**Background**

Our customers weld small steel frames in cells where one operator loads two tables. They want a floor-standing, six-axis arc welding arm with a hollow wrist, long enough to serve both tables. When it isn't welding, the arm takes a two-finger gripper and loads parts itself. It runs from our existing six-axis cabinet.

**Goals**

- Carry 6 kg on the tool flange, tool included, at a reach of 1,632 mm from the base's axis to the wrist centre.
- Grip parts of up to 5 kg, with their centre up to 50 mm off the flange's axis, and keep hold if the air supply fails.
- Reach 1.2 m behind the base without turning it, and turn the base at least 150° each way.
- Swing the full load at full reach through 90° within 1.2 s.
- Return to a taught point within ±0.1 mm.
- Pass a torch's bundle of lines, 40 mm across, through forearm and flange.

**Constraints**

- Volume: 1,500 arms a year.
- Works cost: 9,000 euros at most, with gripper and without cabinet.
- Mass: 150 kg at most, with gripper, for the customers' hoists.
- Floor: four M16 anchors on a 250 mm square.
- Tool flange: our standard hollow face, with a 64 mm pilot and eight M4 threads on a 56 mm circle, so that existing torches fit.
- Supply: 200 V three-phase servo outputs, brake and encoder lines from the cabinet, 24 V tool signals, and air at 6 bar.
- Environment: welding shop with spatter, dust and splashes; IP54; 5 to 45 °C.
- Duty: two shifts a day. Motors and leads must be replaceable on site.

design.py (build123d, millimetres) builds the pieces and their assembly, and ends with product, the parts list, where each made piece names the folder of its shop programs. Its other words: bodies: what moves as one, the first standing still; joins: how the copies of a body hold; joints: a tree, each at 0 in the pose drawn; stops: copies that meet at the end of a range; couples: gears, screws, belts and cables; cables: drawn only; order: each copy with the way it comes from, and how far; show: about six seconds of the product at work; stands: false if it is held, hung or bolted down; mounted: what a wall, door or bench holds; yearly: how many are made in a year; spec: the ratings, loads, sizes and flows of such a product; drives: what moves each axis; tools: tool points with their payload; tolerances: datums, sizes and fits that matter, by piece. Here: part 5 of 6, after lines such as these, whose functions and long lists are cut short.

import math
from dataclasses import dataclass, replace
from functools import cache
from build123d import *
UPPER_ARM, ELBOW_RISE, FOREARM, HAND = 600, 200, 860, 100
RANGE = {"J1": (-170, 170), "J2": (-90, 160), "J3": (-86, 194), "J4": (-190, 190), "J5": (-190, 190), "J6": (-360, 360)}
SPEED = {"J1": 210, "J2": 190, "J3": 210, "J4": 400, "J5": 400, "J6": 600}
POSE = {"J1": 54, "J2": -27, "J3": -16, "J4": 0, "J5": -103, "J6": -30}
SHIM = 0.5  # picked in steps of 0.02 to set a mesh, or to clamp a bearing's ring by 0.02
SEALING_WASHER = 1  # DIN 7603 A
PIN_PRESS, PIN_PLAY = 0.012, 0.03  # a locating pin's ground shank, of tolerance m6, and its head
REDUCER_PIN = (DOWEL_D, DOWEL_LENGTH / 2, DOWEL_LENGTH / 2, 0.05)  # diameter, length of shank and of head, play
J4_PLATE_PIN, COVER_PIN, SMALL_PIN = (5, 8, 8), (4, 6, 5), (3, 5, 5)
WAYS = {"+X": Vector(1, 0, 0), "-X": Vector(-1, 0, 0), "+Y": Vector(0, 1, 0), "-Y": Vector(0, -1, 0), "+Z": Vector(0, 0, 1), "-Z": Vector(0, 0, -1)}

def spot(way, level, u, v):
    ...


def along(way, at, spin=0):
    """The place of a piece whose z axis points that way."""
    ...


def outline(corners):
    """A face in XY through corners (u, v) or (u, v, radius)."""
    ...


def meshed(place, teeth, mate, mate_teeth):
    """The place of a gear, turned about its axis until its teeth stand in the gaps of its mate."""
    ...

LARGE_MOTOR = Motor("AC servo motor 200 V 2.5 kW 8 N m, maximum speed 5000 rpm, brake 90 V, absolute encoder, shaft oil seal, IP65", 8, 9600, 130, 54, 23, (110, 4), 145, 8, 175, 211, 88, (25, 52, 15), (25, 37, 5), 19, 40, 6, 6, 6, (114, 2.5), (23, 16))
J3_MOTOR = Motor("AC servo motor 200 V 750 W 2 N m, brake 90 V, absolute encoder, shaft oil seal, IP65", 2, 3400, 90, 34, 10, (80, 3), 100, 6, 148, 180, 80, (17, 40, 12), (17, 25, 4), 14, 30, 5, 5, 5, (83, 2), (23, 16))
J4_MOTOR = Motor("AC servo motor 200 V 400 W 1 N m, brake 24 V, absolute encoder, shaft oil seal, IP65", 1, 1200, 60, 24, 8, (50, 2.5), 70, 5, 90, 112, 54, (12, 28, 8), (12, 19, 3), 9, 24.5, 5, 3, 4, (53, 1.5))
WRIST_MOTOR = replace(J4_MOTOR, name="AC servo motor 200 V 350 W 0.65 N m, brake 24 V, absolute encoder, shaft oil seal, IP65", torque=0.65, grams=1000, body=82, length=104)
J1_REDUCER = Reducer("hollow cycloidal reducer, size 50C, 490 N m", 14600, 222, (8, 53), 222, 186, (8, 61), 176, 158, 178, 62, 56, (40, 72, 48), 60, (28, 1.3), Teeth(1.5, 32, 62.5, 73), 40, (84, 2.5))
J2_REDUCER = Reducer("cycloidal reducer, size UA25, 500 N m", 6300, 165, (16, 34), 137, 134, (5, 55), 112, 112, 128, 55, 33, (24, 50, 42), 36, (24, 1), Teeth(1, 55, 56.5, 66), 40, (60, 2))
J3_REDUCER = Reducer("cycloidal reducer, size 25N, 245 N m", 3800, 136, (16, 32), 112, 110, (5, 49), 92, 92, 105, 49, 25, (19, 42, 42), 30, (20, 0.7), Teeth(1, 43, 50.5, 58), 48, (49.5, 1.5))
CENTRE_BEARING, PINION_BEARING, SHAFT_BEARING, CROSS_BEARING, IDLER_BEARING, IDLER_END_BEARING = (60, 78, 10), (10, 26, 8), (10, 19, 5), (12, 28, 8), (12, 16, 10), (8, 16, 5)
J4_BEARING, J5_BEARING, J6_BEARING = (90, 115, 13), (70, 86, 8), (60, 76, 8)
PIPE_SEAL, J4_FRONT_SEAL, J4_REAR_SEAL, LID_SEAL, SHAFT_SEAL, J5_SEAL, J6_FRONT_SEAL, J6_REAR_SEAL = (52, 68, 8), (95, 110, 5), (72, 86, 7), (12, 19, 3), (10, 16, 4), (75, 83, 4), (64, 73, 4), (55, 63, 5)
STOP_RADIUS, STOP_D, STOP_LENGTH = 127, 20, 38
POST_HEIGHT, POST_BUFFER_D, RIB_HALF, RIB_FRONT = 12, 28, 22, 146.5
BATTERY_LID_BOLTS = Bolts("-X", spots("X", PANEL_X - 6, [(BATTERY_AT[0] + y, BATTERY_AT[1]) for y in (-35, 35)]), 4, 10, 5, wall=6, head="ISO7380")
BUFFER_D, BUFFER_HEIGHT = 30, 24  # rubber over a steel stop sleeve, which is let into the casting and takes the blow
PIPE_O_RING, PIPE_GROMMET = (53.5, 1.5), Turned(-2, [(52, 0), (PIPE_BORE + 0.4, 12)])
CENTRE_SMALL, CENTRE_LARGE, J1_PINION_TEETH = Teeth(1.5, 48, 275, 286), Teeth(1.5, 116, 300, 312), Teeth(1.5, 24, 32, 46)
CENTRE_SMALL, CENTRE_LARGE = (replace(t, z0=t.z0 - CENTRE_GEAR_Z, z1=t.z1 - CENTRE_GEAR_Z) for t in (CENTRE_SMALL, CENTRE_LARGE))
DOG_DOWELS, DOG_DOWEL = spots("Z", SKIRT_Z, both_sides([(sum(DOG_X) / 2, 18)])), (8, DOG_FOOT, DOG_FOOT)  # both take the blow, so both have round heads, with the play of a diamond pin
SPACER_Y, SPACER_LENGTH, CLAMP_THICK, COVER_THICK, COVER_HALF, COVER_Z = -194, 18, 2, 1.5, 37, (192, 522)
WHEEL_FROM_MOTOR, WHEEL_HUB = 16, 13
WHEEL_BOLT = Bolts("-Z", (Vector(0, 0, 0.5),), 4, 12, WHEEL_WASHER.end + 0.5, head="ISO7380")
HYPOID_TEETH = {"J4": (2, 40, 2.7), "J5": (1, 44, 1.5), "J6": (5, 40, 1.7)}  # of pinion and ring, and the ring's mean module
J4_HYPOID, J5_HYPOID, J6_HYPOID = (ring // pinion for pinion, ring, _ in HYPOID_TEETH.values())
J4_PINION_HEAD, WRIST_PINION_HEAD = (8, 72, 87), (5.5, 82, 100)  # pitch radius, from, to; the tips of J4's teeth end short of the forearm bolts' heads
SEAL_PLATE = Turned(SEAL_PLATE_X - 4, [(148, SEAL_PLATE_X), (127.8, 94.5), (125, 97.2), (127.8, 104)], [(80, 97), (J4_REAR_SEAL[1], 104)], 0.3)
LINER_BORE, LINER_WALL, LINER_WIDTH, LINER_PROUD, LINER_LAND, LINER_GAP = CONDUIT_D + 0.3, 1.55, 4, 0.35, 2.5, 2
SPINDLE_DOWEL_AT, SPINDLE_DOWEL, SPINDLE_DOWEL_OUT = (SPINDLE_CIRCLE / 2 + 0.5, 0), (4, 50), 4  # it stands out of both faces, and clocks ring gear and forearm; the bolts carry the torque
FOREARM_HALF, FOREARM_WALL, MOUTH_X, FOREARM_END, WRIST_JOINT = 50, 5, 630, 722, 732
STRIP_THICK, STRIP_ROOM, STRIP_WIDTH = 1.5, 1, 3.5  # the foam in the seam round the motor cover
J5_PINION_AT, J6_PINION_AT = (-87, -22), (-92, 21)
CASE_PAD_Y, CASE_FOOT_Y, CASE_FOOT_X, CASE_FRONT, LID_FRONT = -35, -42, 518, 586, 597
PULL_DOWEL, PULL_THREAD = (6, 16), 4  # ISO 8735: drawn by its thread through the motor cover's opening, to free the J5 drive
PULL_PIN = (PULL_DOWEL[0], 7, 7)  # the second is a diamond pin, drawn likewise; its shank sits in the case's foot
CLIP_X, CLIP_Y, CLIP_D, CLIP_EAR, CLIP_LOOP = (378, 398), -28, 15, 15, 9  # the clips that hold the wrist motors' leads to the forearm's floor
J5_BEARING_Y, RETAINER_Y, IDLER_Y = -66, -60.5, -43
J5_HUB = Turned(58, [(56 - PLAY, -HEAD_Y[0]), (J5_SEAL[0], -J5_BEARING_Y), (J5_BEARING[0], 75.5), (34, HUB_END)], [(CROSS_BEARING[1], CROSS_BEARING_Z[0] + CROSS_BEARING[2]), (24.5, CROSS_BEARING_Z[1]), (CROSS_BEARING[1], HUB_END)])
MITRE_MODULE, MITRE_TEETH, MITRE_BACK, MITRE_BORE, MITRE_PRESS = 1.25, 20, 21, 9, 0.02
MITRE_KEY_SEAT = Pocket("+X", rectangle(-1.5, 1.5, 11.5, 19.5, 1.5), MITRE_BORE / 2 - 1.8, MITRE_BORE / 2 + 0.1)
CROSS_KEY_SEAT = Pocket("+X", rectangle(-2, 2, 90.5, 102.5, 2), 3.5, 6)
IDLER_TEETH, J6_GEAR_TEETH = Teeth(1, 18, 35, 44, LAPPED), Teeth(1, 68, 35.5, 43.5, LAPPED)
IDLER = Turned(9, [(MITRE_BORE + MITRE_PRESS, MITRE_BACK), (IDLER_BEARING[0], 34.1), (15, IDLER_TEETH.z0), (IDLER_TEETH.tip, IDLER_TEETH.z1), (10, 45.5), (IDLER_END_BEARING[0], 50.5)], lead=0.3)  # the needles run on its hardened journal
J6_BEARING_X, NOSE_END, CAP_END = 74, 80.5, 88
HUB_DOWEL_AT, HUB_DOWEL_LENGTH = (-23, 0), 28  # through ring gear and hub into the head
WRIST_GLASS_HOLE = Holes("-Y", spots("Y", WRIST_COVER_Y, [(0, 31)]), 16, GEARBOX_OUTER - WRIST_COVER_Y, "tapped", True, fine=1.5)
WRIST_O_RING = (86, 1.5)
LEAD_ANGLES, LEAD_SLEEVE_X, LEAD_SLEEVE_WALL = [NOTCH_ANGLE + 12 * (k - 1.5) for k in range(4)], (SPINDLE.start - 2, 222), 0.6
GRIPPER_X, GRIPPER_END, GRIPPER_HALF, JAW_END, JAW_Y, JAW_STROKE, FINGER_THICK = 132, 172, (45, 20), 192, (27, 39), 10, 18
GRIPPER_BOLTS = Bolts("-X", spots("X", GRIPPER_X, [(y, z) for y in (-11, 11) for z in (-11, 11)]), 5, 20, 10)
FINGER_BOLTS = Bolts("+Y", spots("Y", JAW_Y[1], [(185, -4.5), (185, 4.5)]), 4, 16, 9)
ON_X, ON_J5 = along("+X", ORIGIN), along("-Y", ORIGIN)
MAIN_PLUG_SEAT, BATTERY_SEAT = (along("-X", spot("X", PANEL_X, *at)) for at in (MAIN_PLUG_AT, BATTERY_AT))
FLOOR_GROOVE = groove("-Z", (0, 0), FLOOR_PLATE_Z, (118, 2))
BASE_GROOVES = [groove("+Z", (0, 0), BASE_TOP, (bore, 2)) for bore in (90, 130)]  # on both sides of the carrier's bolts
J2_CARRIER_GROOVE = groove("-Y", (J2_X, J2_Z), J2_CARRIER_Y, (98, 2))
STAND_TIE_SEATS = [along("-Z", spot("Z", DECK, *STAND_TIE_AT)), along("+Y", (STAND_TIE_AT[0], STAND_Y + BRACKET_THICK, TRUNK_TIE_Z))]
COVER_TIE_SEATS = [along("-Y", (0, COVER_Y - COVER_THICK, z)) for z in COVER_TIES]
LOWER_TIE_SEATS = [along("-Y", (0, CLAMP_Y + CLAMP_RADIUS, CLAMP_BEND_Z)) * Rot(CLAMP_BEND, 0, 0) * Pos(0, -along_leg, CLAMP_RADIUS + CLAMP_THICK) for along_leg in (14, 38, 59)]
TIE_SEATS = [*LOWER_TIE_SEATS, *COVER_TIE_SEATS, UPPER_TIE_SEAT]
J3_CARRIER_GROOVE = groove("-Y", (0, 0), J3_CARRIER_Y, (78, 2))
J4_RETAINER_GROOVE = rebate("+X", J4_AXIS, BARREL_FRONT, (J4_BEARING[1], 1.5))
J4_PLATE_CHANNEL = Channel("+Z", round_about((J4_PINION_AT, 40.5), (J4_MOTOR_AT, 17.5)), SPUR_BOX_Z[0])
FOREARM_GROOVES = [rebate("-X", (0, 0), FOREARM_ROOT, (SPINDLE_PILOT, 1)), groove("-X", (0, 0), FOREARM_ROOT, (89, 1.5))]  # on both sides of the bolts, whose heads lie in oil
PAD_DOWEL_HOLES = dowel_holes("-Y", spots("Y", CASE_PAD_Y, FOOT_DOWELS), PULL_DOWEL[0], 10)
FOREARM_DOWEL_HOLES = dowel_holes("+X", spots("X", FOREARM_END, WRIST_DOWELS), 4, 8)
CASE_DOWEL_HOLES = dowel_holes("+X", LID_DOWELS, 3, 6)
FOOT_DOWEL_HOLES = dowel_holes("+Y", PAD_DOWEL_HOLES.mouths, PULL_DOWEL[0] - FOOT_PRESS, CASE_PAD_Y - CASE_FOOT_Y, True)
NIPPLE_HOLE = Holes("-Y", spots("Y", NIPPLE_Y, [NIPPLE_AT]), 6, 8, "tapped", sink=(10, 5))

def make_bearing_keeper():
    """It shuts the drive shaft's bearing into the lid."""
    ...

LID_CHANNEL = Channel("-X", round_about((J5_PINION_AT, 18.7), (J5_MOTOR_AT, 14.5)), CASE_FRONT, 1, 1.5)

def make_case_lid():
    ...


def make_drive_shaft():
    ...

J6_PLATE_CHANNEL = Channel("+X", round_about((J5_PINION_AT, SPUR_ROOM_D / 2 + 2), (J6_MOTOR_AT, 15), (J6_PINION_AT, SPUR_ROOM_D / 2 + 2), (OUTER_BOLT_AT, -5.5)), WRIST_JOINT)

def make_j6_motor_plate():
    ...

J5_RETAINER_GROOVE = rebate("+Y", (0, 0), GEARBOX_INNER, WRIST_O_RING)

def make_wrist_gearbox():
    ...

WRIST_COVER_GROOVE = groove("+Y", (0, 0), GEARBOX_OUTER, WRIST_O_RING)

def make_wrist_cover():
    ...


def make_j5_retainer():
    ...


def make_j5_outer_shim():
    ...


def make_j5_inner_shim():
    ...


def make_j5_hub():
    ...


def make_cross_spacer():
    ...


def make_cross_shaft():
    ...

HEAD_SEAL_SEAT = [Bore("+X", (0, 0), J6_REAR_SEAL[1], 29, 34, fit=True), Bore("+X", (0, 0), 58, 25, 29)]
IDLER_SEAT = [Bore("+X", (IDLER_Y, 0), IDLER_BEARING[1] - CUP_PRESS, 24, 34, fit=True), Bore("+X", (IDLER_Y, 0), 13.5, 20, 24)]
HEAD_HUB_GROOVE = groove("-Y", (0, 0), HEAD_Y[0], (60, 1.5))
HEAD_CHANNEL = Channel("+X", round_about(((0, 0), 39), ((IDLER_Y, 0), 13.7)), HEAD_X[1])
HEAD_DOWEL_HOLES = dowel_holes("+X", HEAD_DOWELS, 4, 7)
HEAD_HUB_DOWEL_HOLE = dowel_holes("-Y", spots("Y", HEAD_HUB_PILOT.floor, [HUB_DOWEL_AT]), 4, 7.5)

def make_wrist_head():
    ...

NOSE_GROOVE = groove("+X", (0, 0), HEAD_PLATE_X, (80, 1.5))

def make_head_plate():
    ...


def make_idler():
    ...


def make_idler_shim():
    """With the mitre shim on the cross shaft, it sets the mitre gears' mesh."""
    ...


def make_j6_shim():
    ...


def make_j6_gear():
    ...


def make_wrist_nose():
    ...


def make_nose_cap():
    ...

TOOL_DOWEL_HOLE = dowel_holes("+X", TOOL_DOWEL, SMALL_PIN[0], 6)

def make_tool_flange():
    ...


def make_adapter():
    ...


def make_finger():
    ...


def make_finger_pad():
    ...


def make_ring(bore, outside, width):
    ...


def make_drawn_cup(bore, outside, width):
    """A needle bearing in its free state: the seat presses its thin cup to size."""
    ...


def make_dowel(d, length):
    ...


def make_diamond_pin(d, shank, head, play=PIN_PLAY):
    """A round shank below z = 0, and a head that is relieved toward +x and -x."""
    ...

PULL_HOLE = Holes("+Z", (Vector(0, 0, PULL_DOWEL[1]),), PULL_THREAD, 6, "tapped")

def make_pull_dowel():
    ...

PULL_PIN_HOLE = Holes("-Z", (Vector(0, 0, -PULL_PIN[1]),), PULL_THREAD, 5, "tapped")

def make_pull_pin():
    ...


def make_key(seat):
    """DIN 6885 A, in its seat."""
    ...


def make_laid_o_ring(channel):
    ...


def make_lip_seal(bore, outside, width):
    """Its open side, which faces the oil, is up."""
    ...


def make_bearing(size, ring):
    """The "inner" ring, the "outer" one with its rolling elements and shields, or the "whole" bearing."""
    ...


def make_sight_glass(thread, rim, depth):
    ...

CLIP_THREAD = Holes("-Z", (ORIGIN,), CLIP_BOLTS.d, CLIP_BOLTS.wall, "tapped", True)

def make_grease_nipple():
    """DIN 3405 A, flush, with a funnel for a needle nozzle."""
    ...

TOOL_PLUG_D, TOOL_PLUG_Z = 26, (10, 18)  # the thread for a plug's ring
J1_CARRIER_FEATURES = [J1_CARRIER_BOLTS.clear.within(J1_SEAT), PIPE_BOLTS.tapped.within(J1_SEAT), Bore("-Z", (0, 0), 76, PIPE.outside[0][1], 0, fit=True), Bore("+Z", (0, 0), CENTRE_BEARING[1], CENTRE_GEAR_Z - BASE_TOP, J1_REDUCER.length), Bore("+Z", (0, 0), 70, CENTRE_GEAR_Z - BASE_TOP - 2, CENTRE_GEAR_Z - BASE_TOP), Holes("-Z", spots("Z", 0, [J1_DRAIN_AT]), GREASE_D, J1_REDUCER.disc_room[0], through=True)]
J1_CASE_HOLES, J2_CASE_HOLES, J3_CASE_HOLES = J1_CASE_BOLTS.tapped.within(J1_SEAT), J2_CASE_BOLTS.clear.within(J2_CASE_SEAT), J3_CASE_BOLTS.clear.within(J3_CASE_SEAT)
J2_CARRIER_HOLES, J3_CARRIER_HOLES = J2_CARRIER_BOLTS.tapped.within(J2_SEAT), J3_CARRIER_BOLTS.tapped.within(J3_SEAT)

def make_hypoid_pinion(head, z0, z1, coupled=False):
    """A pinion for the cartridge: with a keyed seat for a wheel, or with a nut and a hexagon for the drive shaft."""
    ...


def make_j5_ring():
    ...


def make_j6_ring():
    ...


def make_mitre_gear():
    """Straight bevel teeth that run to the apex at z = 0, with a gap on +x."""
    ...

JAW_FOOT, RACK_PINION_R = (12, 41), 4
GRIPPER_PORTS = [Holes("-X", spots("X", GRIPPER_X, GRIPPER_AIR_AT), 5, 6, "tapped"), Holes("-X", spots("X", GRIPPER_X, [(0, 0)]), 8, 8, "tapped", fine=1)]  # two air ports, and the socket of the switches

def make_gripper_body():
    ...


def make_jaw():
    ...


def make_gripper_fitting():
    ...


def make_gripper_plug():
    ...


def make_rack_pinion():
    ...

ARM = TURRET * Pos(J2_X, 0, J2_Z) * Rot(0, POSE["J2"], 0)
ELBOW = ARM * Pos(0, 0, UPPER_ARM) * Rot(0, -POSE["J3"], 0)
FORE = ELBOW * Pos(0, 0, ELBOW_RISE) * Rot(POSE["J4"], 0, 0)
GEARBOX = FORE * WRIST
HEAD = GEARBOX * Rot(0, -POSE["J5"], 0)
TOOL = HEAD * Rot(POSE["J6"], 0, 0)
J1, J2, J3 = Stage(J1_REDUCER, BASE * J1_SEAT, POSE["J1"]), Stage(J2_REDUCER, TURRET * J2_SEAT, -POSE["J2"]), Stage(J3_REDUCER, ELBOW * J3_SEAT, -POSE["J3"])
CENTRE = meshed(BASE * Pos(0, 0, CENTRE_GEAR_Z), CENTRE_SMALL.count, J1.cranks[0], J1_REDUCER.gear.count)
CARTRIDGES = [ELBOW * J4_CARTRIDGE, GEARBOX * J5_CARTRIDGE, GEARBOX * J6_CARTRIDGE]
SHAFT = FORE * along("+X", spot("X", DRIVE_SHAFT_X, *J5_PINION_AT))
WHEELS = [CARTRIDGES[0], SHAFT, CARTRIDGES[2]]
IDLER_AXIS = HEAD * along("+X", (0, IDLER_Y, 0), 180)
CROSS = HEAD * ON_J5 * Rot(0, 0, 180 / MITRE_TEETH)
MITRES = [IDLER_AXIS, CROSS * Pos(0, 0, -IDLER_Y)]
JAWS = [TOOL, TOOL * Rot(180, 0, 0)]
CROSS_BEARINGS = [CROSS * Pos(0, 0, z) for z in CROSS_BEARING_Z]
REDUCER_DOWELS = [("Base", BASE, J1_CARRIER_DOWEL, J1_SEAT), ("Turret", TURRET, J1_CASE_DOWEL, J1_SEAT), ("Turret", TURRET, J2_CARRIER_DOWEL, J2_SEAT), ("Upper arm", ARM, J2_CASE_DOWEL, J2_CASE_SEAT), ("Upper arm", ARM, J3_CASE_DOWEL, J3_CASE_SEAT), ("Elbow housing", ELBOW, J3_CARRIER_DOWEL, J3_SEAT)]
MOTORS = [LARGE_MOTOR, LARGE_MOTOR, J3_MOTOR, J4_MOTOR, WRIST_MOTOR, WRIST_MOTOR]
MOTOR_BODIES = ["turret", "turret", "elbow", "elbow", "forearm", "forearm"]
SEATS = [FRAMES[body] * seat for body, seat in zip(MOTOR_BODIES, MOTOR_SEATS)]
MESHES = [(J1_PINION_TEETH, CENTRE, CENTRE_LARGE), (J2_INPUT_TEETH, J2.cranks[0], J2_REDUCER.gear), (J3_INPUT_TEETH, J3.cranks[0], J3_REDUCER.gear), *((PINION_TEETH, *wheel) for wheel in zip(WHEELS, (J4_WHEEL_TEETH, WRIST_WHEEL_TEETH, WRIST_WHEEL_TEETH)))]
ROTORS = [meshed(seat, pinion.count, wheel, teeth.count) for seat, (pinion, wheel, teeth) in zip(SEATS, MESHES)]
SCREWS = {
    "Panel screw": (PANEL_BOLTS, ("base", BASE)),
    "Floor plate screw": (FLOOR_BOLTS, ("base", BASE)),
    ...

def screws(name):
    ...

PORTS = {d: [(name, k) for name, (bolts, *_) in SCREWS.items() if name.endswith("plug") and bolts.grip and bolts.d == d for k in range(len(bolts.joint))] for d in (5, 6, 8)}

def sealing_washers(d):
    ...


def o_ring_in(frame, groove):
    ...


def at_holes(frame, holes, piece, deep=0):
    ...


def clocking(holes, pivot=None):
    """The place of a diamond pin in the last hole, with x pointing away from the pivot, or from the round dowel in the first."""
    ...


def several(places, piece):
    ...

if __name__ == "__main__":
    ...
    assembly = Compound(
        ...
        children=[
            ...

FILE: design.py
            at_holes(FORE, PAD_DOWEL_HOLES, make_pull_dowel(), PAD_DOWEL_HOLES.depth - 1)[0],  # Foot dowel-1
            FORE * clocking(FOOT_DOWEL_HOLES) * make_pull_pin(),  # Foot diamond pin-1
            *at_holes(FORE, NIPPLE_HOLE, make_grease_nipple()),  # Grease nipple
            FORE * make_case_lid(),  # Case lid-1
            FORE * make_laid_o_ring(LID_CHANNEL),  # Lid O-ring-1
            FORE * along("-X", spot("X", LID_FRONT, *J5_PINION_AT)) * make_lip_seal(*LID_SEAL),  # Lid seal-1
            at_holes(FORE, CASE_DOWEL_HOLES, make_dowel(3, 10), 5)[0],  # Case dowel-1
            FORE * clocking(CASE_DOWEL_HOLES) * make_diamond_pin(*SMALL_PIN),  # Case diamond pin-1
            SHAFT * Pos(0, 0, WHEEL_HUB - SHIM) * make_bearing_keeper(),  # Bearing keeper-1
            SHAFT * make_drive_shaft(),  # Drive shaft-1
            SHAFT * Pos(0, 0, WHEEL_HUB) * make_bearing(SHAFT_BEARING, "outer"),  # Shaft bearing outer-1
            SHAFT * Pos(0, 0, WHEEL_HUB) * make_bearing(SHAFT_BEARING, "inner"),  # Shaft bearing inner-1
            FORE * along("+X", spot("X", WRIST_JOINT - SHAFT_SEAL[2], *J5_PINION_AT)) * make_lip_seal(*SHAFT_SEAL),  # Shaft seal-1
            FORE * make_j6_motor_plate(),  # J6 motor plate-1
            FORE * make_laid_o_ring(J6_PLATE_CHANNEL),  # J6 plate O-ring-1
            *at_holes(FORE, FOREARM_DOWEL_HOLES, make_dowel(4, 24), 7),  # Wrist dowel
            GEARBOX * make_wrist_gearbox(),  # Wrist gearbox-1
            CARTRIDGES[1] * make_hypoid_pinion(*WRIST_PINION_HEAD, coupled=True),  # J5 hypoid pinion-1
            CARTRIDGES[2] * make_hypoid_pinion(*WRIST_PINION_HEAD),  # J6 hypoid pinion-1
            HEAD * ON_J5 * make_j5_ring(),  # J5 hypoid ring-1
            CROSS * make_j6_ring(),  # J6 hypoid ring-1

            GEARBOX * ON_J5 * Pos(0, 0, -J5_BEARING_Y) * make_bearing(J5_BEARING, "outer"),  # J5 bearing outer-1
            HEAD * ON_J5 * Pos(0, 0, -J5_BEARING_Y) * make_bearing(J5_BEARING, "inner"),  # J5 bearing inner-1
            *several([GEARBOX * ON_J5 * Pos(0, 0, z - J5_BEARING_Y) for z in (J5_BEARING[2], -SHIM)], make_j5_outer_shim()),  # J5 outer shim
            HEAD * ON_J5 * Pos(0, 0, J5_BEARING[2] - J5_BEARING_Y) * make_j5_inner_shim(),  # J5 inner shim-1
            GEARBOX * make_j5_retainer(),  # J5 retainer-1
            GEARBOX * ON_J5 * Pos(0, 0, -RETAINER_Y) * make_lip_seal(*J5_SEAL),  # J5 seal-1
            GEARBOX * make_wrist_cover(),  # Wrist cover-1
            *[o_ring_in(GEARBOX, groove) for groove in (J5_RETAINER_GROOVE, WRIST_COVER_GROOVE)],  # Wrist O-ring
            *at_holes(GEARBOX, WRIST_GLASS_HOLE, make_sight_glass(16, 22, 6)),  # Wrist sight glass
            HEAD * ON_J5 * make_j5_hub(),  # J5 hub-1
            *at_holes(HEAD, HEAD_HUB_DOWEL_HOLE, make_dowel(4, HUB_DOWEL_LENGTH), 6.5),  # Hub dowel
            CROSS * make_cross_shaft(),  # Cross shaft-1
            *several(CROSS_BEARINGS, make_bearing(CROSS_BEARING, "outer")),  # Cross bearing outer
            *several(CROSS_BEARINGS, make_bearing(CROSS_BEARING, "inner")),  # Cross bearing inner
            CROSS * make_cross_spacer(),  # Cross spacer-1
            CROSS * Pos(0, 0, J5_HUB.end) * make_ring(12, 18, SHIM),  # Cross shim-1
            CROSS * make_key(CROSS_KEY_SEAT),  # Cross key-1
            MITRES[1] * Pos(0, 0, MITRE_BACK) * make_ring(MITRE_BORE + 0.05, 15, SHIM),  # Mitre shim-1
            *several(MITRES, make_mitre_gear()),  # Mitre gear
            *several(MITRES, make_key(MITRE_KEY_SEAT)),  # Mitre key
            HEAD * make_wrist_head(),  # Wrist head-1
            o_ring_in(HEAD, HEAD_HUB_GROOVE),  # Hub O-ring-1
            HEAD * make_laid_o_ring(HEAD_CHANNEL),  # Head O-ring-1
            IDLER_AXIS * make_idler(),  # Idler-1
            IDLER_AXIS * Pos(0, 0, IDLER.end) * make_idler_shim(),  # Idler shim-1
            IDLER_AXIS * Pos(0, 0, IDLER_SEAT[0].floor) * make_drawn_cup(*IDLER_BEARING),  # Idler bearing-1
            IDLER_AXIS * Pos(0, 0, IDLER.end - IDLER_END_BEARING[2]) * make_bearing(IDLER_END_BEARING, "outer"),  # Idler end bearing outer-1
            IDLER_AXIS * Pos(0, 0, IDLER.end - IDLER_END_BEARING[2]) * make_bearing(IDLER_END_BEARING, "inner"),  # Idler end bearing inner-1
            HEAD * ON_X * Pos(0, 0, HEAD_SEAL_SEAT[0].floor) * make_lip_seal(*J6_REAR_SEAL),  # J6 rear seal-1
            at_holes(HEAD, HEAD_DOWEL_HOLES, make_dowel(4, 12), 6.5)[0],  # Head dowel-1
            HEAD * clocking(HEAD_DOWEL_HOLES) * make_diamond_pin(*COVER_PIN),  # Head diamond pin-1
            HEAD * make_head_plate(),  # Head plate-1
            o_ring_in(HEAD, NOSE_GROOVE),  # Nose O-ring-1
            HEAD * ON_X * make_wrist_nose(),  # Wrist nose-1
            HEAD * ON_X * Pos(0, 0, J6_BEARING_X - SHIM) * make_j6_shim(),  # J6 shim-1
            HEAD * ON_X * Pos(0, 0, J6_BEARING_X) * make_bearing(J6_BEARING, "outer"),  # J6 bearing outer-1
            TOOL * ON_X * Pos(0, 0, J6_BEARING_X) * make_bearing(J6_BEARING, "inner"),  # J6 bearing inner-1
            HEAD * ON_X * make_nose_cap(),  # Nose cap-1
            HEAD * along("-X", (CAP_END, 0, 0)) * make_lip_seal(*J6_FRONT_SEAL),  # J6 front seal-1
            meshed(TOOL * ON_X, J6_GEAR_TEETH.count, IDLER_AXIS, IDLER_TEETH.count) * make_j6_gear(),  # J6 gear-1
            TOOL * ON_X * make_tool_flange(),  # Tool flange-1
            TOOL * clocking(TOOL_DOWEL_HOLE, ON_X) * make_diamond_pin(*SMALL_PIN),  # Tool dowel-1
            TOOL * ON_X * make_adapter(),  # Adapter-1
            TOOL * make_gripper_body(),  # Gripper body-1
            *at_holes(TOOL, GRIPPER_PORTS[0], make_gripper_fitting()),  # Gripper fitting
            *at_holes(TOOL, GRIPPER_PORTS[1], make_gripper_plug()),  # Gripper plug
            *several(JAWS, make_jaw()),  # Gripper jaw
            TOOL * ON_X * make_rack_pinion(),  # Gripper pinion-1
            *several(JAWS, make_finger()),  # Finger
            *several(JAWS, make_finger_pad()),  # Finger pad
            *sealing_washers(5),  # M5 sealing washer
            *sealing_washers(6),  # M6 sealing washer
            *sealing_washers(8),  # M8 sealing washer
            *screws("Panel screw"),  # Panel screw
            *screws("Floor plate screw"),  # Floor plate screw
            *screws("Main connector screw"),  # Main connector screw
            *screws("Battery case screw"),  # Battery case screw
            *screws("Battery lid screw"),  # Battery lid screw
            *screws("Earth screw"),  # Earth screw
            *screws("Panel earth screw"),  # Panel earth screw
            *screws("Base stop bolt"),  # Base stop bolt
            *screws("J1 drain plug"),  # J1 drain plug
            *screws("Pipe screw"),  # Pipe screw
            *screws("J1 carrier bolt"),  # J1 carrier bolt
            *screws("J1 case bolt"),  # J1 case bolt
            *screws("Turret stop bolt"),  # Turret stop bolt
            *screws("J1 grease plug"),  # J1 grease plug
            *screws("J1 outlet plug"),  # J1 outlet plug
            *screws("J1 pinion screw"),  # J1 pinion screw
            *screws("J1 motor bolt"),  # J1 motor bolt
            *screws("Cable stand screw"),  # Cable stand screw
            *screws("J2 carrier bolt"),  # J2 carrier bolt
            *screws("J2 buffer bolt"),  # J2 buffer bolt
            *screws("J2 inlet plug"),  # J2 inlet plug
            *screws("J2 draw bolt"),  # J2 draw bolt
            *screws("J2 motor bolt"),  # J2 motor bolt
            *screws("J2 case bolt"),  # J2 case bolt
            *screws("J3 case bolt"),  # J3 case bolt
            *screws("J2 grease plug"),  # J2 grease plug
            *screws("J3 grease plug"),  # J3 grease plug
            *screws("Cable cover screw"),  # Cable cover screw
            *screws("J3 carrier bolt"),  # J3 carrier bolt
            *screws("J3 buffer bolt"),  # J3 buffer bolt
            *screws("J3 inlet plug"),  # J3 inlet plug
            *screws("J3 draw bolt"),  # J3 draw bolt
            *screws("J3 motor bolt"),  # J3 motor bolt
            *screws("Cartridge screw"),  # Cartridge screw
            *screws("Wheel screw"),  # Wheel screw
            *screws("Pinion screw"),  # Pinion screw
            *screws("J4 motor screw"),  # J4 motor screw
            *screws("J4 plate screw"),  # J4 plate screw
            *screws("J4 retainer screw"),  # J4 retainer screw
            *screws("Seal plate screw"),  # Seal plate screw
            *screws("Rear cover screw"),  # Rear cover screw
            *screws("Conduit screw"),  # Conduit screw
            *screws("Guard screw"),  # Guard screw
            *screws("Bracket screw"),  # Bracket screw
            *screws("J4 fill plug"),  # J4 fill plug
            *screws("J4 drain plug"),  # J4 drain plug
            *screws("Forearm bolt"),  # Forearm bolt
            *screws("Motor cover screw"),  # Motor cover screw
            *screws("Side cover screw"),  # Side cover screw
            *screws("Forearm plug"),  # Forearm plug
            *screws("Lead clip screw"),  # Lead clip screw
            *screws("J5 motor screw"),  # J5 motor screw
            *screws("Gear case screw"),  # Gear case screw
            *screws("Case lid screw"),  # Case lid screw
            *screws("Case lid plug"),  # Case lid plug
            *screws("J6 motor screw"),  # J6 motor screw
            *screws("J6 plate screw"),  # J6 plate screw
            *screws("Wrist bolt"),  # Wrist bolt
            *screws("Outer wrist bolt"),  # Outer wrist bolt
            *screws("J5 retainer screw"),  # J5 retainer screw
            *screws("Wrist cover screw"),  # Wrist cover screw
            *screws("Wrist vent plug"),  # Wrist vent plug
            *screws("Wrist inlet plug"),  # Wrist inlet plug
            *screws("Wrist outlet plug"),  # Wrist outlet plug
            *screws("Cross shaft screw"),  # Cross shaft screw
            *screws("Head bolt"),  # Head bolt
            *screws("Ring screw"),  # Ring screw
            *screws("Head plate screw"),  # Head plate screw
            *screws("Nose screw"),  # Nose screw
            *screws("Nose cap screw"),  # Nose cap screw
            *screws("Nose plug"),  # Nose plug
            *screws("Adapter screw"),  # Adapter screw
            *screws("Gripper screw"),  # Gripper screw
            *screws("Finger screw"),  # Finger screw
        ]
    )


# ================================================================ product
YELLOW, GREY, BLACK, RED = "#f2c200 paint", "#36383a paint", "black paint", "#c8102e plastic"
IRON, CAST, PLATE, SHEET, GEAR_STEEL, STEEL, ALLOY, RUBBER = "cast iron", "aluminium A356", "aluminium 6061-T6", "steel DC01", "case-hardening steel 16MnCr5", "steel C45", "alloy steel 42CrMo4", "rubber NBR"
MADE = {
    (IRON, GREY): ["Base"],
    (IRON, YELLOW): ["Upper arm"],
    (CAST, YELLOW): ["Turret", "Elbow housing", "Forearm", "Motor cover", "Wrist gearbox", "Wrist head"],
    (PLATE, YELLOW): ["J4 motor plate", "J4 retainer", "Rear cover", "J6 motor plate", "Wrist cover", "J5 retainer", "Head plate"],
    (PLATE, "aluminium"): ["Seal plate", "Conduit bush", "Gear case", "Case lid", "Adapter"],
    (PLATE, BLACK): ["Conduit flange", "Finger"],
    ("aluminium 5052-H32", YELLOW): ["Side cover"],
    ("aluminium 5052-H32", "aluminium"): ["Rating plate"],
    (SHEET, GREY): ["Connector panel", "Floor plate"],
    (SHEET, YELLOW): ["Cable cover"],
    ("structural steel S355", YELLOW): ["Cable stand", "Lower clamp", "Upper clamp", "Elbow guard", "Cable bracket"],
    ("spring steel", "steel"): ["Centre shim", "Cartridge shim", "J4 outer shim", "J4 inner shim", "J5 outer shim", "J5 inner shim", "Idler shim", "J6 shim", "Bearing keeper"],
    (GEAR_STEEL, "steel"): ["Centre gear", "J2 input gear", "J3 input gear", "Motor pinion", "J4 wheel", "Wrist wheel"],  # under 5 m/s and ahead of the main reduction, they run as hardened, with the backlash for it; their seats are ground
    (STEEL, "steel"): ["Cable pipe", "Cartridge", "Pinion spacer", "J4 spindle", "J5 hub", "Cross spacer", "Wheel washer"],
    ("mild steel S235", "zinc steel"): ["Pipe extension"],
    (ALLOY, "steel"): ["Drive shaft", "Cross shaft"],
    (STEEL, "blackened steel"): ["Wrist nose", "Nose cap"],
    (ALLOY, "blackened steel"): ["Stop sleeve", "Stop post", "Stop dog", "Tool flange"],
    ("stainless steel 304", "steel"): ["Conduit"],
    ("foam", "black rubber"): ["Panel gasket", "Side gasket"],
    (RUBBER, "black rubber"): ["Finger pad"],
}
MOTOR_NAMES = {"Large motor": LARGE_MOTOR, "J3 motor": J3_MOTOR, "J4 motor": J4_MOTOR, "Wrist motor": WRIST_MOTOR}
MOTOR_COPIES = [("Large motor", 1), ("Large motor", 2), ("J3 motor", 1), ("J4 motor", 1), ("Wrist motor", 1), ("Wrist motor", 2)]
# part: its share of the unit's mass, material, finish
MOTOR_PARTS = {"housing": (0.3, "aluminium", BLACK), "seal": (0.0002, RUBBER, "black rubber"), "stator": (0.36, "steel", "copper"), "rotor": (0.18, "steel", "steel"), "bearing": (0.012, "steel", "steel"), "brake": (0.11, "steel", "zinc steel"), "encoder": (0.008, "FR4", "green plastic"), "cap": (0.018, "PBT-GF30", RED)}
REDUCER_PARTS = {"carrier": (0.43, "steel", "blackened steel"), "case": (0.36, "steel", BLACK), "crank": (0.03, "steel", "steel"), "disc": (0.05, "steel", "steel"), "main bearing": (0.024, "steel", "steel"), "main seal": (0.002, RUBBER, "black rubber")}
STAGES = {"J1": (J1, "base", "turret", J1_CASE_HOLES.threads(), [t for holes in J1_CARRIER_FEATURES[1:2] for t in holes.threads()]), "J2": (J2, "turret", "upper arm", [], J2_CARRIER_HOLES.threads()), "J3": (J3, "elbow", "upper arm", [], J3_CARRIER_HOLES.threads())}


def bought(name, material="steel", finish="steel", **more):
    return {"bought": name, "material": material, "finish": finish, **{key: value for key, value in more.items() if value}}


def locating_pin(kind, d, shank, head, play=PIN_PLAY):
    return f"{kind} locating pin, hardened and ground, shank {d} m6 x {shank:g}, head {d - play:g} x {head:g}"


def stud(d, pitch, length, top=0):
    return [{"male": True, "d": d, "pitch": pitch, "from": [0, 0, top], "to": [0, 0, top - length]}]


def sized(kind, size):
    return f"{kind} {' x '.join(map(str, size))}"


def unit_parts(name, unit, parts, threads):
    return {f"{name} {part}": bought(unit.name, material, finish, grams=round(share * unit.grams), threads=threads.get(part)) for part, (share, material, finish) in parts.items()}


# The lower centre bearing is sold in the J1 reducer. The bearings of the pinions and of the cross shaft stand back to back, against the thrust of the teeth.
BEARINGS = {"Pinion bearing": sized("angular contact ball bearing 7000 B, open,", PINION_BEARING), "Shaft bearing": "BEARING 6800", "Cross bearing": sized("angular contact ball bearing 7001 A, open,", CROSS_BEARING), "Idler end bearing": "BEARING 688", "Upper centre bearing": sized("ball bearing 6812,", CENTRE_BEARING), "Lower centre bearing": J1_REDUCER.name, **{f"{axis} bearing": sized("crossed roller bearing", size) for axis, size in (("J4", J4_BEARING), ("J5", J5_BEARING), ("J6", J6_BEARING))}}
SEALS = {"Pipe seal": (PIPE_SEAL, "Turret"), "J4 front seal": (J4_FRONT_SEAL, "J4 retainer"), "J4 rear seal": (J4_REAR_SEAL, "Seal plate"), "Conduit seal": (PIPE_SEAL, "Conduit bush"), "Lid seal": (LID_SEAL, "Case lid"), "Shaft seal": (SHAFT_SEAL, "J6 motor plate"), "J5 seal": (J5_SEAL, "J5 retainer"), "J6 rear seal": (J6_REAR_SEAL, "Wrist head"), "J6 front seal": (J6_FRONT_SEAL, "Nose cap")}
O_RINGS = {"J1 O-ring": J1_REDUCER.o_ring, "J2 O-ring": J2_REDUCER.o_ring, "J3 O-ring": J3_REDUCER.o_ring, "Large motor O-ring": LARGE_MOTOR.o_ring, "J3 motor O-ring": J3_MOTOR.o_ring, "Small motor O-ring": J4_MOTOR.o_ring, "Seal plate O-ring": (SEAL_PLATE.outside[2][0] - 0.5, 2), "Pipe O-ring": PIPE_O_RING, "Wrist O-ring": WRIST_O_RING}
GROOVES = {"Floor": FLOOR_GROOVE, "Inner base": BASE_GROOVES[0], "Outer base": BASE_GROOVES[1], "J2 carrier": J2_CARRIER_GROOVE, "J3 carrier": J3_CARRIER_GROOVE, "J4 retainer": J4_RETAINER_GROOVE, "Inner forearm": FOREARM_GROOVES[0], "Outer forearm": FOREARM_GROOVES[1], "Hub": HEAD_HUB_GROOVE, "Nose": NOSE_GROOVE}
O_RINGS |= {f"{name} O-ring": seat.o_ring for name, seat in GROOVES.items()}
CHANNELS = {"J4 plate O-ring": J4_PLATE_CHANNEL, "Lid O-ring": LID_CHANNEL, "J6 plate O-ring": J6_PLATE_CHANNEL, "Head O-ring": HEAD_CHANNEL}
HYPOIDS = {axis: f"hypoid reducer set {ring // pinion}:1, {pinion} and {ring} teeth, module {module}, case-hardened and lapped" for axis, (pinion, ring, module) in HYPOID_TEETH.items()}
# J1's first pair runs at 8.8 m/s, and the play of J6's last pair reaches the tool. Their flanks are ground after hardening, which no machine of this shop can, and so the gear maker supplies them
GROUND_GEARS = {"J1 pinion": ("pinion with a keyway", J1_PINION_TEETH), "Centre wheel": ("wheel", CENTRE_LARGE), "Idler": ("pinion shaft", IDLER_TEETH), "J6 gear": ("wheel with a hub", J6_GEAR_TEETH)}
GRIPPER = "parallel gripper: double-acting pneumatic cylinder, two 22 mm pistons with rack and pinion, roller guides, pilot-operated check valves, 6 bar, 400 N, two position switches"

PIECES = {name: {"folder": name.lower().replace(" ", "_"), "material": material, "finish": finish} for (material, finish), names in MADE.items() for name in names}
SHORT_SCREWS = [name for name, (bolts, *_) in SCREWS.items() if name.endswith("screw") and bolts.grip < bolts.d and "earth" not in name.lower()]  # the earth screws' threads must conduct
PIECES |= {name: {"bought": f"{bolts.head} M{bolts.d}x{bolts.length}" + " with thread lock patch" * (name in SHORT_SCREWS), "finish": "blackened steel"} for name, (bolts, *_) in SCREWS.items()}
PIECES |= {f"{name} {ring}": bought(kind) for name, kind in BEARINGS.items() for ring in ("outer", "inner")}
PIECES |= {name: bought(sized("radial lip seal NBR", size), RUBBER, "black rubber") for name, (size, _) in SEALS.items()}
PIECES |= {name: bought(f"ORING {bore:g}x{cord:g}", RUBBER, "black rubber") for name, (bore, cord) in O_RINGS.items()}
PIECES |= {name: bought(f"O-ring NBR, cord {c.cord}, {outline(c.corners).outer_wire().length:.0f} round, laid in its groove", RUBBER, "black rubber") for name, c in CHANNELS.items()}
PIECES |= {f"M{d} sealing washer": bought(f"sealing washer DIN 7603 A {d} x {d + 4} x {SEALING_WASHER}", "copper", "copper") for d in PORTS}
for name, m in MOTOR_NAMES.items():
    PIECES |= unit_parts(name, m, MOTOR_PARTS, {"rotor": m.end_thread.threads(), "housing": m.socket_threads(0), "cap": m.socket_threads(1)})
for axis, (stage, _, _, case_threads, carrier_threads) in STAGES.items():
    PIECES |= unit_parts(axis, stage.r, REDUCER_PARTS, {"case": case_threads, "carrier": carrier_threads})
PIECES |= {f"{axis} hypoid ring": bought(kind) for axis, kind in HYPOIDS.items()}
PIECES |= {name: bought(f"ground spur {kind}, module {t.module}, {t.count} teeth, case-hardened, flanks and seats ground, ISO 1328 grade 5", GEAR_STEEL) for name, (kind, t) in GROUND_GEARS.items()}
PIECES |= {f"{axis} hypoid pinion": bought(kind, threads=stud(10, 1, 7, WHEEL_HUB) if axis == "J5" else WHEEL_BOLT.tapped.threads()) for axis, kind in HYPOIDS.items()}
PIECES |= {f"{name} plug": bought(f"keyed right-angle circular plug M{d}, {rating}", "zinc", BLACK, grams=4 * d, threads=[{"male": False, "d": d, "pitch": 1, "from": [0, 0, 0], "to": [0, 0, 8]}]) for name, d, rating in zip(("Power", "Encoder"), LARGE_MOTOR.plugs, ("6 poles, 600 V 30 A", "10 poles, 60 V 3 A"))}
PIECES |= {
    "Main connector": bought("Han 16B bulkhead housing with its gasket and modular insert, IP65: two Han CD modules, 830 V 40 A; one Han DD module, 250 V 10 A; one high-density signal module of 25 contacts", "aluminium", "grey paint", grams=380),
    "Tool connector": bought("circular panel socket M20 with its gasket, 24 poles, 24 V 3 A, IP65", "zinc", BLACK, threads=stud(20, 1, 10)),
    "Tool socket": bought("circular panel socket M20 with its gasket and female contacts, 24 poles, 24 V 3 A, IP65", "zinc", BLACK, threads=stud(20, 1, 10) + stud(TOOL_PLUG_D, 1, TOOL_PLUG_Z[1] - TOOL_PLUG_Z[0], TOOL_PLUG_Z[1])),
    "Tool plug": bought(f"keyed right-angle circular plug M{TOOL_PLUG_D}, 24 poles, 24 V 3 A", "zinc", BLACK, grams=4 * TOOL_PLUG_D, threads=[{"male": False, "d": TOOL_PLUG_D, "pitch": 1, "from": [0, 0, 0], "to": [0, 0, 8]}]),
    "Air fitting": bought("bulkhead push-in union M10 x 1, for 6 mm hose on both sides", "brass", "nickel", threads=stud(10, 1, 9)),
    "Battery case": bought("panel battery holder for four C cells, IP65, with its gasket, contacts, a 1 A fuse and brass inserts", "ABS", "black plastic", threads=BATTERY_LID_BOLTS.tapped.within(BATTERY_SEAT).threads()),
    "Battery lid": bought("lid of the battery holder, with its gasket and contacts", "ABS", "black plastic"),
    "Cell": bought("alkaline cell LR14, 1.5 V", "steel", "dark grey paint", grams=68),
    "Buffer": bought(f"rubber bush {STOP_D} x {BUFFER_D} x {BUFFER_HEIGHT}, 90 Shore A", RUBBER, "black rubber"),
    "Post buffer": bought(f"rubber bush {STOP_D} x {POST_BUFFER_D} x {POST_HEIGHT}, 90 Shore A", RUBBER, "black rubber"),
    "Dog dowel": bought(locating_pin("round", *DOG_DOWEL)),
    "J1 pinion washer": bought("washer ISO 7094, 6.6 x 22 x 2"),
    "Gear washer": bought("washer ISO 7093, 4.3 x 12 x 1"),
    "Idler bearing": bought(sized("drawn cup needle roller bearing HK 1210,", IDLER_BEARING)),
    "Grease nipple": bought("grease nipple DIN 3405 A M6", finish="zinc steel", threads=stud(NIPPLE_HOLE.d, NIPPLE_HOLE.pitch, 6.5)),
    "Lead clip": bought(f"rubber-lined P-clip DIN 3016, {CLIP_D} across, with an M5 nut", finish="zinc steel", threads=CLIP_THREAD.threads()),
    "Cover strip": bought(f"self-adhesive closed-cell foam tape {STRIP_WIDTH} x {STRIP_THICK}", "foam", "black rubber"),
    "Spacer": bought(f"spacer 12 x {SPACER_LENGTH}, for M6", finish="zinc steel"),
    "Cable tie": bought("cable tie 4.8 x 200", "PA6", "black plastic", flexible=True),
    "Wheel key": bought("parallel key DIN 6885 A 3 x 3 x 10"),
    "Cross key": bought("parallel key DIN 6885 A 4 x 4 x 12"),
    "J4 plate dowel": {"bought": "ISO2338 5x16"},
    "Reducer dowel": bought(locating_pin("diamond", *REDUCER_PIN)),
    "J4 plate diamond pin": bought(locating_pin("diamond", *J4_PLATE_PIN)),
    "Rear cover diamond pin": bought(locating_pin("diamond", *COVER_PIN)),
    "Foot diamond pin": bought(locating_pin("diamond", *PULL_PIN) + f", with an M{PULL_THREAD} thread", threads=PULL_PIN_HOLE.threads()),
    "Case diamond pin": bought(locating_pin("diamond", *SMALL_PIN)),
    "Head diamond pin": bought(locating_pin("diamond", *COVER_PIN)),
    "Spindle dowel": {"bought": f"ISO2338 {SPINDLE_DOWEL[0]}x{SPINDLE_DOWEL[1]}"},
    "Foot dowel": bought(f"ground pull dowel ISO 8735, {PULL_DOWEL[0]} m6 x {PULL_DOWEL[1]}, with an M{PULL_THREAD} thread and an air flat", threads=PULL_HOLE.threads()),
    "Hub dowel": {"bought": f"ISO2338 4x{HUB_DOWEL_LENGTH}"},
    "Case dowel": {"bought": "ISO2338 3x10"},
    "Wrist dowel": {"bought": "ISO2338 4x24"},
    "Head dowel": {"bought": "ISO2338 4x12"},
    "Tool dowel": bought(locating_pin("diamond", *SMALL_PIN)),
    "J4 sight glass": bought("oil sight glass M20 x 1.5, with its sealing ring", "brass", "blackened steel", inside="amber plastic", threads=stud(20, 1.5, 9)),
    "Wrist sight glass": bought("oil sight glass M16 x 1.5, with its sealing ring", "brass", "blackened steel", inside="amber plastic", threads=stud(16, 1.5, 6)),
    "Thin nut": {"bought": "ISO4035 M10x1"},  # with a fine thread it is sold as ISO 8675
    "Connector nut": bought("lock nut M20 x 1, 24 across flats", "brass", "nickel", threads=[{"male": False, "d": 20, "pitch": 1, "from": [0, 0, 0], "to": [0, 0, 5]}]),
    "Earth washer": {"bought": "ISO7089 M6"},
    "Earth terminal": bought("crimp ring terminal M4 for 2.5 mm2, with a toothed washer", "copper", "zinc steel"),
    "Pipe grommet": bought("split multi-hole cable grommet, 46 across, for 15 leads", RUBBER, "black rubber"),
    "Notch grommet": bought("split multi-hole cable grommet, 34 x 13, for four leads", RUBBER, "black rubber"),
    "Sleeve tie": bought("cable tie 4.8 x 200", "PA6", "black plastic", flexible=True),
    "Conduit liner": bought(f"guide strip, carbon-filled PTFE, {LINER_WALL} thick, for a groove {LINER_WIDTH} wide to ISO 10766, cut to length", "PTFE", "black plastic", flexible=True),
    "Lead sleeve": bought(f"elastomer heat-shrink sleeve, 75 across as sold, wall {LEAD_SLEEVE_WALL}, with its adhesive", "rubber CR", "black rubber"),
    "Motor tie": bought("cable tie 4.8 x 120", "PA6", "black plastic", flexible=True),
    "Rear cover dowel": {"bought": "ISO2338 4x12"},
    "Cross shim": bought(f"shim ring DIN 988 12 x 18 x {SHIM}"),
    "Mitre shim": bought(f"shim ring DIN 988 {MITRE_BORE} x 15 x {SHIM}"),
    "Mitre gear": bought(f"mitre gear, module {MITRE_MODULE}, {MITRE_TEETH} teeth, bore {MITRE_BORE} H6 with a keyway, case-hardened and lapped in pairs"),
    "Mitre key": bought("parallel key DIN 6885 A 3 x 3 x 8"),
    "Gripper body": bought(GRIPPER, "aluminium", BLACK, grams=420, threads=[thread for holes in (GRIPPER_BOLTS.tapped, *GRIPPER_PORTS) for thread in holes.threads()]),
    "Gripper fitting": bought("straight push-in fitting M5, for 6 mm hose, with its sealing ring", "brass", "nickel", threads=stud(GRIPPER_PORTS[0].d, GRIPPER_PORTS[0].pitch, 4)),
    "Gripper plug": bought("keyed straight circular plug M8, 4 poles, 24 V 3 A", "PA6", "black plastic", threads=stud(GRIPPER_PORTS[1].d, GRIPPER_PORTS[1].pitch, 6)),
    "Gripper jaw": bought(GRIPPER, finish="blackened steel", grams=80, threads=FINGER_BOLTS.tapped.threads()),
    "Gripper pinion": bought(GRIPPER),
}


def copies(*names):
    """A name stands for its first copy, and (name, 2, 3) for those copies."""
    return [f"{name}-{k}" for name, *numbers in ((entry, 1) if isinstance(entry, str) else entry for entry in names) for k in numbers]


def screw_copies(name, use=None):
    bolts, *uses = SCREWS[name]
    count = len(bolts.joint)
    return [f"{name}-{k * count + j + 1}" for k in range(len(uses)) if use in (None, k) for j in range(count)]


def motor_copies(k, parts=MOTOR_PARTS):
    name, number = MOTOR_COPIES[k]
    return copies(*((f"{name} {part}", *((2 * number - 1, 2 * number) if part == "bearing" else (number,))) for part in parts))

def point(frame, *at):
    return [round(v, 4) for v in (frame * Pos(*at)).position] if at else [round(v, 4) for v in frame.position]


def direction(frame, way="+Z"):
    return [round(v, 6) for v in (frame * Pos(WAYS.get(way) or Vector(way).normalized())).position - frame.position]


BODIES = {
    "base": [],
    "turret": copies("Turret", "Stop dog", ("Dog dowel", 1, 2), ("Stop sleeve", 1, 2), ("Reducer dowel", 2, 3), "Centre shim", "Pipe seal", "Upper centre bearing outer", ("Buffer", 1, 2), "J2 carrier O-ring", "Cable stand", ("Cable tie", 1, 2), ("Motor tie", 1, 2), ("Large motor O-ring", 1, 2), ("Power plug", 1, 2), ("Encoder plug", 1, 2)),
    "upper arm": copies("Upper arm", ("Reducer dowel", 4, 5), ("Spacer", 1, 2, 3, 4), "Lower clamp", "Upper clamp", "Cable cover", ("Cable tie", *range(3, len(TIE_SEATS) + 3))),
    "elbow": copies("Elbow housing", ("Reducer dowel", 6), ("Stop sleeve", 3), ("Buffer", 3), "J3 motor O-ring", ("Power plug", 3), ("Encoder plug", 3), "Small motor O-ring", "J4 motor plate", "J4 plate dowel", "J4 plate diamond pin", "Cartridge", ("Pinion bearing outer", 1, 2), "J4 bearing outer", "J4 retainer", "J4 front seal", "Seal plate", "J4 rear seal", "Seal plate O-ring", "Rear cover", "Conduit", "Conduit flange", "Lead sleeve", "Rear cover dowel", "Rear cover diamond pin", "J4 sight glass", "Elbow guard", "Tool socket", ("Connector nut", 2), "Tool plug", ("Air fitting", 3, 4), ("Thin nut", 4, 5), "Cable bracket", "Sleeve tie", "Notch grommet", "J3 carrier O-ring", "J4 plate O-ring", "J4 retainer O-ring", "Cartridge shim", ("J4 outer shim", 1, 2)),
    "forearm": copies("Forearm", "J4 hypoid ring", "J4 spindle", "Spindle dowel", "J4 bearing inner", "Conduit bush", "Conduit liner", "Conduit seal", ("Lead clip", 1, 2), "Motor cover", "Cover strip", "Side cover", "Side gasket", ("Small motor O-ring", 2, 3), "Gear case", "Foot dowel", "Foot diamond pin", "Grease nipple", "Case lid", "Lid O-ring", "Lid seal", "Case dowel", "Case diamond pin", "Shaft bearing outer", "Shaft seal", "J6 motor plate", ("Wrist dowel", 1, 2), "Wrist gearbox", ("Cartridge", 2, 3), ("Pinion bearing outer", 3, 4, 5, 6), "J5 bearing outer", "J5 retainer", "J5 seal", "Wrist cover", ("Wrist O-ring", 1, 2), "Wrist sight glass", "Inner forearm O-ring", "Outer forearm O-ring", "J6 plate O-ring", "Bearing keeper", "J4 inner shim", ("Cartridge shim", 2, 3), ("J5 outer shim", 1, 2)),
    "wrist head": copies("Wrist head", "J5 hub", "Hub dowel", "J5 hypoid ring", "J5 bearing inner", ("Cross bearing outer", 1, 2), "Idler bearing", "Idler end bearing outer", "J6 rear seal", "Head dowel", "Head diamond pin", "Head plate", "Wrist nose", "J6 bearing outer", "Nose cap", "J6 front seal", "Hub O-ring", "Head O-ring", "Nose O-ring", "J5 inner shim", "Idler shim", "J6 shim"),
    "flange": copies("Tool flange", "J6 gear", "J6 bearing inner", "Tool dowel", "Adapter", "Gripper body", ("Gripper fitting", 1, 2), "Gripper plug"),
    "left jaw": copies("Gripper jaw", "Finger", "Finger pad"),
    "right jaw": copies(("Gripper jaw", 2), ("Finger", 2), ("Finger pad", 2)),
    "gripper pinion": copies("Gripper pinion"),
    "centre gear": copies("Centre gear", "Centre wheel", "Lower centre bearing inner", "Upper centre bearing inner"),
    "J1 rotor": copies("J1 pinion", "J1 pinion washer"),
    "J2 rotor": copies("J2 input gear"),
    "J3 rotor": copies("J3 input gear"),
    **{f"J{k + 3} rotor": copies(("Motor pinion", k), ("Gear washer", k)) for k in (1, 2, 3)},
    "J4 pinion": copies("J4 hypoid pinion", "J4 wheel", "Wheel key", "Wheel washer", ("Pinion bearing inner", 1, 2), "Pinion spacer"),
    "J5 pinion": copies("J5 hypoid pinion", ("Thin nut", 3), "Drive shaft", "Shaft bearing inner", "Wrist wheel", ("Wheel key", 2), ("Wheel washer", 2), ("Pinion bearing inner", 3, 4), ("Pinion spacer", 2)),
    "J6 pinion": copies("J6 hypoid pinion", ("Wrist wheel", 2), ("Wheel key", 3), ("Wheel washer", 3), ("Pinion bearing inner", 5, 6), ("Pinion spacer", 3)),
    "cross shaft": copies("Cross shaft", "J6 hypoid ring", ("Cross bearing inner", 1, 2), "Cross spacer", "Cross shim", "Cross key", ("Wheel washer", 4), "Mitre shim", ("Mitre gear", 2), ("Mitre key", 2)),
    "idler": copies("Idler", "Idler end bearing inner", "Mitre gear", "Mitre key"),
}
for axis, (stage, carrier_on, case_on, _, _) in STAGES.items():
    BODIES[carrier_on] += copies(f"{axis} carrier")
    BODIES[case_on] += copies(f"{axis} case", (f"{axis} main bearing", 1, 2), f"{axis} main seal", f"{axis} O-ring")
    BODIES |= {f"{axis} {part} {k}": copies((f"{axis} {part}", k)) for part in ("crank", "disc") for k in (1, 2)}
for k, body in enumerate(MOTOR_BODIES):
    BODIES[body] += motor_copies(k, [part for part in MOTOR_PARTS if part != "rotor"])
    BODIES[f"J{k + 1} rotor"] += motor_copies(k, ["rotor"])
for name, (_, *uses) in SCREWS.items():
    for k, (body, _) in enumerate(uses):
        BODIES[body] += screw_copies(name, k)
for d, ports in PORTS.items():
    for k, (name, _) in enumerate(ports, 1):
        BODIES[SCREWS[name][1][0]] += copies((f"M{d} sealing washer", k))


def hinge(name, on, moves, frame, way="+Z"):
    return {"name": name, "type": "hinge", "on": on, "moves": moves, "at": point(frame), "axis": direction(frame, way)}


def shaft(body, on, frame):
    return hinge(body, on, body, frame)


def couple(follows, drive, ratio, follower, driver, **kind):
    return {"follows": follows, "drive": drive, "ratio": ratio, "between": copies(follower, driver), **kind}


AXES = [hinge("J1", "base", "turret", J1.carrier), hinge("J2", "turret", "upper arm", ARM, "+Y"), hinge("J3", "upper arm", "elbow", ELBOW, "-Y"), hinge("J4", "elbow", "forearm", FORE, "+X"), hinge("J5", "forearm", "wrist head", GEARBOX, "-Y"), hinge("J6", "wrist head", "flange", HEAD * Pos(HAND, 0, 0), "+X")]
# These are the bare arm's ranges. With the gripper and its hoses on, the controller's soft limits are set to 140 degrees each way on J5, short of where the gripper meets the forearm.
JOINTS = [axis | {"range": [end - POSE[axis["name"]] for end in RANGE[axis["name"]]]} for axis in AXES]
JOINTS += [{"name": f"{side} jaw", "type": "slide", "on": "flange", "moves": f"{side} jaw", "at": point(jaw, GRIPPER_END, JAW_Y[0], 0), "axis": direction(jaw, "-Y"), "range": [0, JAW_STROKE]} for side, jaw in zip(("left", "right"), JAWS)]
JOINTS += [shaft(f"J{k + 1} rotor", body, rotor) for k, (body, rotor) in enumerate(zip(MOTOR_BODIES, ROTORS))]
JOINTS += [shaft(f"J{k + 4} pinion", body, seat) for k, (body, seat) in enumerate(zip(MOTOR_BODIES[3:], CARTRIDGES))]
JOINTS += [shaft("centre gear", "turret", CENTRE), shaft("idler", "wrist head", IDLER_AXIS), shaft("cross shaft", "wrist head", CROSS), shaft("gripper pinion", "flange", TOOL * ON_X)]
COUPLES = []
for (axis, (stage, carrier_on, *_)), sense in zip(STAGES.items(), (1, -1, -1)):
    for k, side in ((1, 1), (2, -1)):
        JOINTS += [shaft(f"{axis} crank {k}", carrier_on, stage.cranks[k - 1]), shaft(f"{axis} disc {k}", f"{axis} crank 1", stage.cranks[0] * Pos(side * stage.r.eccentric[1], 0, stage.r.discs[k - 1]))]
        COUPLES += [couple(f"{axis} crank {k}", axis, sense * stage.r.pins, (f"{axis} crank", k), f"{axis} case", unit=True), couple(f"{axis} disc {k}", f"{axis} crank 1", -1, (f"{axis} disc", k), f"{axis} crank", unit=True)]
CENTRE_RATIO = -J1_REDUCER.gear.count / CENTRE_SMALL.count - 1 / J1_REDUCER.pins
SPUR_RATIOS = [teeth.count / pinion.count for pinion, _, teeth in MESHES]
HEAD_RATIO = J6_GEAR_TEETH.count / IDLER_TEETH.count
COUPLES += [
    couple("centre gear", "J1 crank 1", CENTRE_RATIO, "Centre gear", "J1 crank", planet=True),
    couple("J1 rotor", "centre gear", SPUR_RATIOS[0], "J1 pinion", "Centre wheel"),
    couple("J2 rotor", "J2 crank 1", -SPUR_RATIOS[1], "J2 input gear", "J2 crank"),
    couple("J3 rotor", "J3 crank 1", -SPUR_RATIOS[2], "J3 input gear", "J3 crank"),
    couple("J4 pinion", "J4", J4_HYPOID, "J4 hypoid pinion", "J4 hypoid ring", unit=True),
    couple("J4 rotor", "J4 pinion", -SPUR_RATIOS[3], "Motor pinion", "J4 wheel"),
    couple("J5 pinion", "J5", J5_HYPOID, "J5 hypoid pinion", "J5 hypoid ring", unit=True),
    couple("J5 rotor", "J5 pinion", -SPUR_RATIOS[4], ("Motor pinion", 2), "Wrist wheel"),
    couple("idler", "J6", -HEAD_RATIO, "Idler", "J6 gear"),
    couple("cross shaft", "idler", -1, ("Mitre gear", 2), "Mitre gear"),
    couple("J6 pinion", "cross shaft", J6_HYPOID, "J6 hypoid pinion", "J6 hypoid ring", unit=True),  # J5's own turn adds to the ring's, and the controller makes up for it
    couple("J6 rotor", "J6 pinion", -SPUR_RATIOS[5], ("Motor pinion", 3), ("Wrist wheel", 2)),
    couple("gripper pinion", "left jaw", math.degrees(1 / RACK_PINION_R), "Gripper pinion", "Gripper jaw", unit=True),
    couple("right jaw", "gripper pinion", math.radians(RACK_PINION_R), ("Gripper jaw", 2), "Gripper pinion", unit=True),
]

# Motor turns to one turn of the axis. Each train passes on its share of the motor's torque, and no more than its weakest member is rated for:
# the reducers of J1 to J3, the pinions' bearings of J4 and J5, and the mitre gears of J6.
EFFICIENCY, LIMITS = (0.8, 0.8, 0.8, 0.75, 0.65, 0.8), (490, 500, 245, 45, 25, 15)
RATIOS = [-CENTRE_RATIO * J1_REDUCER.pins, J2_REDUCER.pins, J3_REDUCER.pins, J4_HYPOID, J5_HYPOID, J6_HYPOID * HEAD_RATIO]
RATIOS = [ratio * spur for ratio, spur in zip(RATIOS, SPUR_RATIOS)]
RATED = [min(int(share * m.torque * ratio), limit) for m, ratio, share, limit in zip(MOTORS, RATIOS, EFFICIENCY, LIMITS)]
DRIVES = [{"joint": axis, "by": motor_copies(k, ["stator", "rotor"]), "rated": RATED[k], "peak": int(2.5 * RATED[k]), "speed": speed, "brake": True} for k, (axis, speed) in enumerate(SPEED.items())]
DRIVES[5]["with"] = "J5"
DRIVES.append({"joint": "left jaw", "by": copies("Gripper body", "Gripper jaw"), "rated": 400, "peak": 400, "speed": 100})

JOINS = [[f"{seal}-1", f"{seat}-1", "press"] for seal, (_, seat) in SEALS.items()]
JOINS += [[*copies(piece, seat), "glue"] for piece, seat in (("Rating plate", "Base"), ("Conduit", "Conduit flange"), ("Lead sleeve", "Conduit"), ("Cover strip", "Motor cover"), ("Finger pad", "Finger"), (("Finger pad", 2), ("Finger", 2)))]
# An m6 shank in an H7 hole may come out as a slip fit, so the locating pins are pressed in with retaining compound, which keeps a diamond from turning. The foot's is drawn for service, and goes dry into a tighter hole.
SET_PINS = [copies(("Reducer dowel", k), casting) for k, (casting, *_) in enumerate(REDUCER_DOWELS, 1)] + [copies(("Dog dowel", k), "Stop dog") for k in (1, 2)] + [copies("Tool dowel", "Tool flange")]
PINNED = {"J4 plate": "Elbow housing", "Rear cover": "Elbow housing", "Case": "Gear case", "Head": "Wrist head"}
SET_PINS += [copies(f"{joint} diamond pin", seat) for joint, seat in PINNED.items()]
JOINS += [[*pair, join] for pair in SET_PINS for join in ("press", "glue")]
JOINS += [[*copies(f"{joint} dowel", seat), "press"] for joint, seat in PINNED.items()]
JOINS += [[*copies(pin, seat), "press"] for pin, seat in (("Foot dowel", "Forearm"), ("Foot diamond pin", "Gear case"), ("Wrist dowel", "Forearm"), (("Wrist dowel", 2), "Forearm"))]
JOINS += [[*copies(("Buffer", k), ("Stop sleeve", k)), "press"] for k in (1, 2, 3)] + [[*copies("Post buffer", "Stop post"), "press"]]
JOINS += [[*copies(piece, seat), "press"] for piece, seat in (("Centre wheel", "Centre gear"), ("J6 gear", "Tool flange"), ("Mitre gear", "Idler"), (("Mitre gear", 2), "Cross shaft"), ("Idler bearing", "Wrist head"), ("Spindle dowel", "J4 spindle"), ("Hub dowel", "J5 hub"), ("Pipe extension", "Cable pipe"), ("Pipe grommet", "Pipe extension"), ("Conduit bush", "Forearm"))]
JOINS += [[*copies("Sleeve tie", "Cable bracket"), "tie"], *([*copies(("Motor tie", k), "Cable stand"), "tie"] for k in (1, 2))]
JOINS += [[f"Cable tie-{k}", f"{sheet}-1", "tie"] for k, sheet in enumerate(["Cable stand"] * len(STAND_TIE_SEATS) + ["Lower clamp"] * len(LOWER_TIE_SEATS) + ["Cable cover"] * len(COVER_TIE_SEATS) + ["Upper clamp"], 1)]


# ================================================================ order of assembly
def put(frame, way, travel, *names):
    return {"put": copies(*names), "from": direction(frame, way), "travel": travel}


def steer(frame, name, *moves):
    """A piece that goes in round corners: its moves, from its place outward."""
    return {"put": [name], "path": [[round(v, 4) for v in (frame * Pos(move)).position - frame.position] for move in moves]}


def fasten(name, use=0, clear=5):
    bolts, *uses = SCREWS[name]
    return {"put": screw_copies(name, use), "from": direction(uses[use][1], bolts.way), "travel": bolts.length + bolts.sink + clear}


def close_port(name):
    bolts, (_, frame) = SCREWS[name]
    return [put(frame, bolts.way, 10, (f"M{bolts.d} sealing washer", *(k for k, (its, _) in enumerate(PORTS[bolts.d], 1) if its == name))), fasten(name)]


def group(name, frame, way, travel, *steps):
    return [{"group": name, "steps": list(steps)}, {"put": ["@" + name], "from": direction(frame, way), "travel": travel}]


def first(*names):
    return {"put": copies(*names)}


def rings(name, k=1):
    return (f"{name} outer", k), (f"{name} inner", k)


def reducer(axis):
    return f"{axis} carrier", f"{axis} case", f"{axis} main seal", *((f"{axis} {part}", 1, 2) for part in ("crank", "disc", "main bearing"))


def motor_with_gear(k, o_ring, gear, screw, *washer):
    """On the bench: the motor takes its O-ring and its gear."""
    return [{"put": motor_copies(k)}, put(SEATS[k], "+Z", 50, o_ring), put(SEATS[k], "+Z", 45, gear), *(put(SEATS[k], "+Z", 10, name) for name in washer), fasten(*screw)]


def small_motor(k):
    return motor_with_gear(k, ("Small motor O-ring", k - 2), ("Motor pinion", k - 2), ("Pinion screw", k - 3), ("Gear washer", k - 2))


def cartridge(k):
    seat, axis = CARTRIDGES[k], f"J{k + 4}"
    steps = [first(("Cartridge", k + 1)), put(seat, "-Z", 15, *rings("Pinion bearing", 2 * k + 1)), put(seat, "+Z", 50, ("Pinion spacer", k + 1)), put(seat, "+Z", 15, *rings("Pinion bearing", 2 * k + 2))]
    steps += [put(seat, "+Z", 55, ("Cartridge shim", k + 1)), put(seat, "+Z", 75, f"{axis} hypoid pinion")]
    return [*group(f"{axis} cartridge", seat, "-Z", 120, *steps, *([put(seat, "+X", 10, ("Wheel key", k + 1))] if k != 1 else [])), fasten("Cartridge screw", k, 35)]


def wheel(k, name):
    return [put(WHEELS[k], "-Z", 30, name), put(WHEELS[k], "-Z", 20, ("Wheel washer", k + 1)), fasten("Wheel screw", k)]
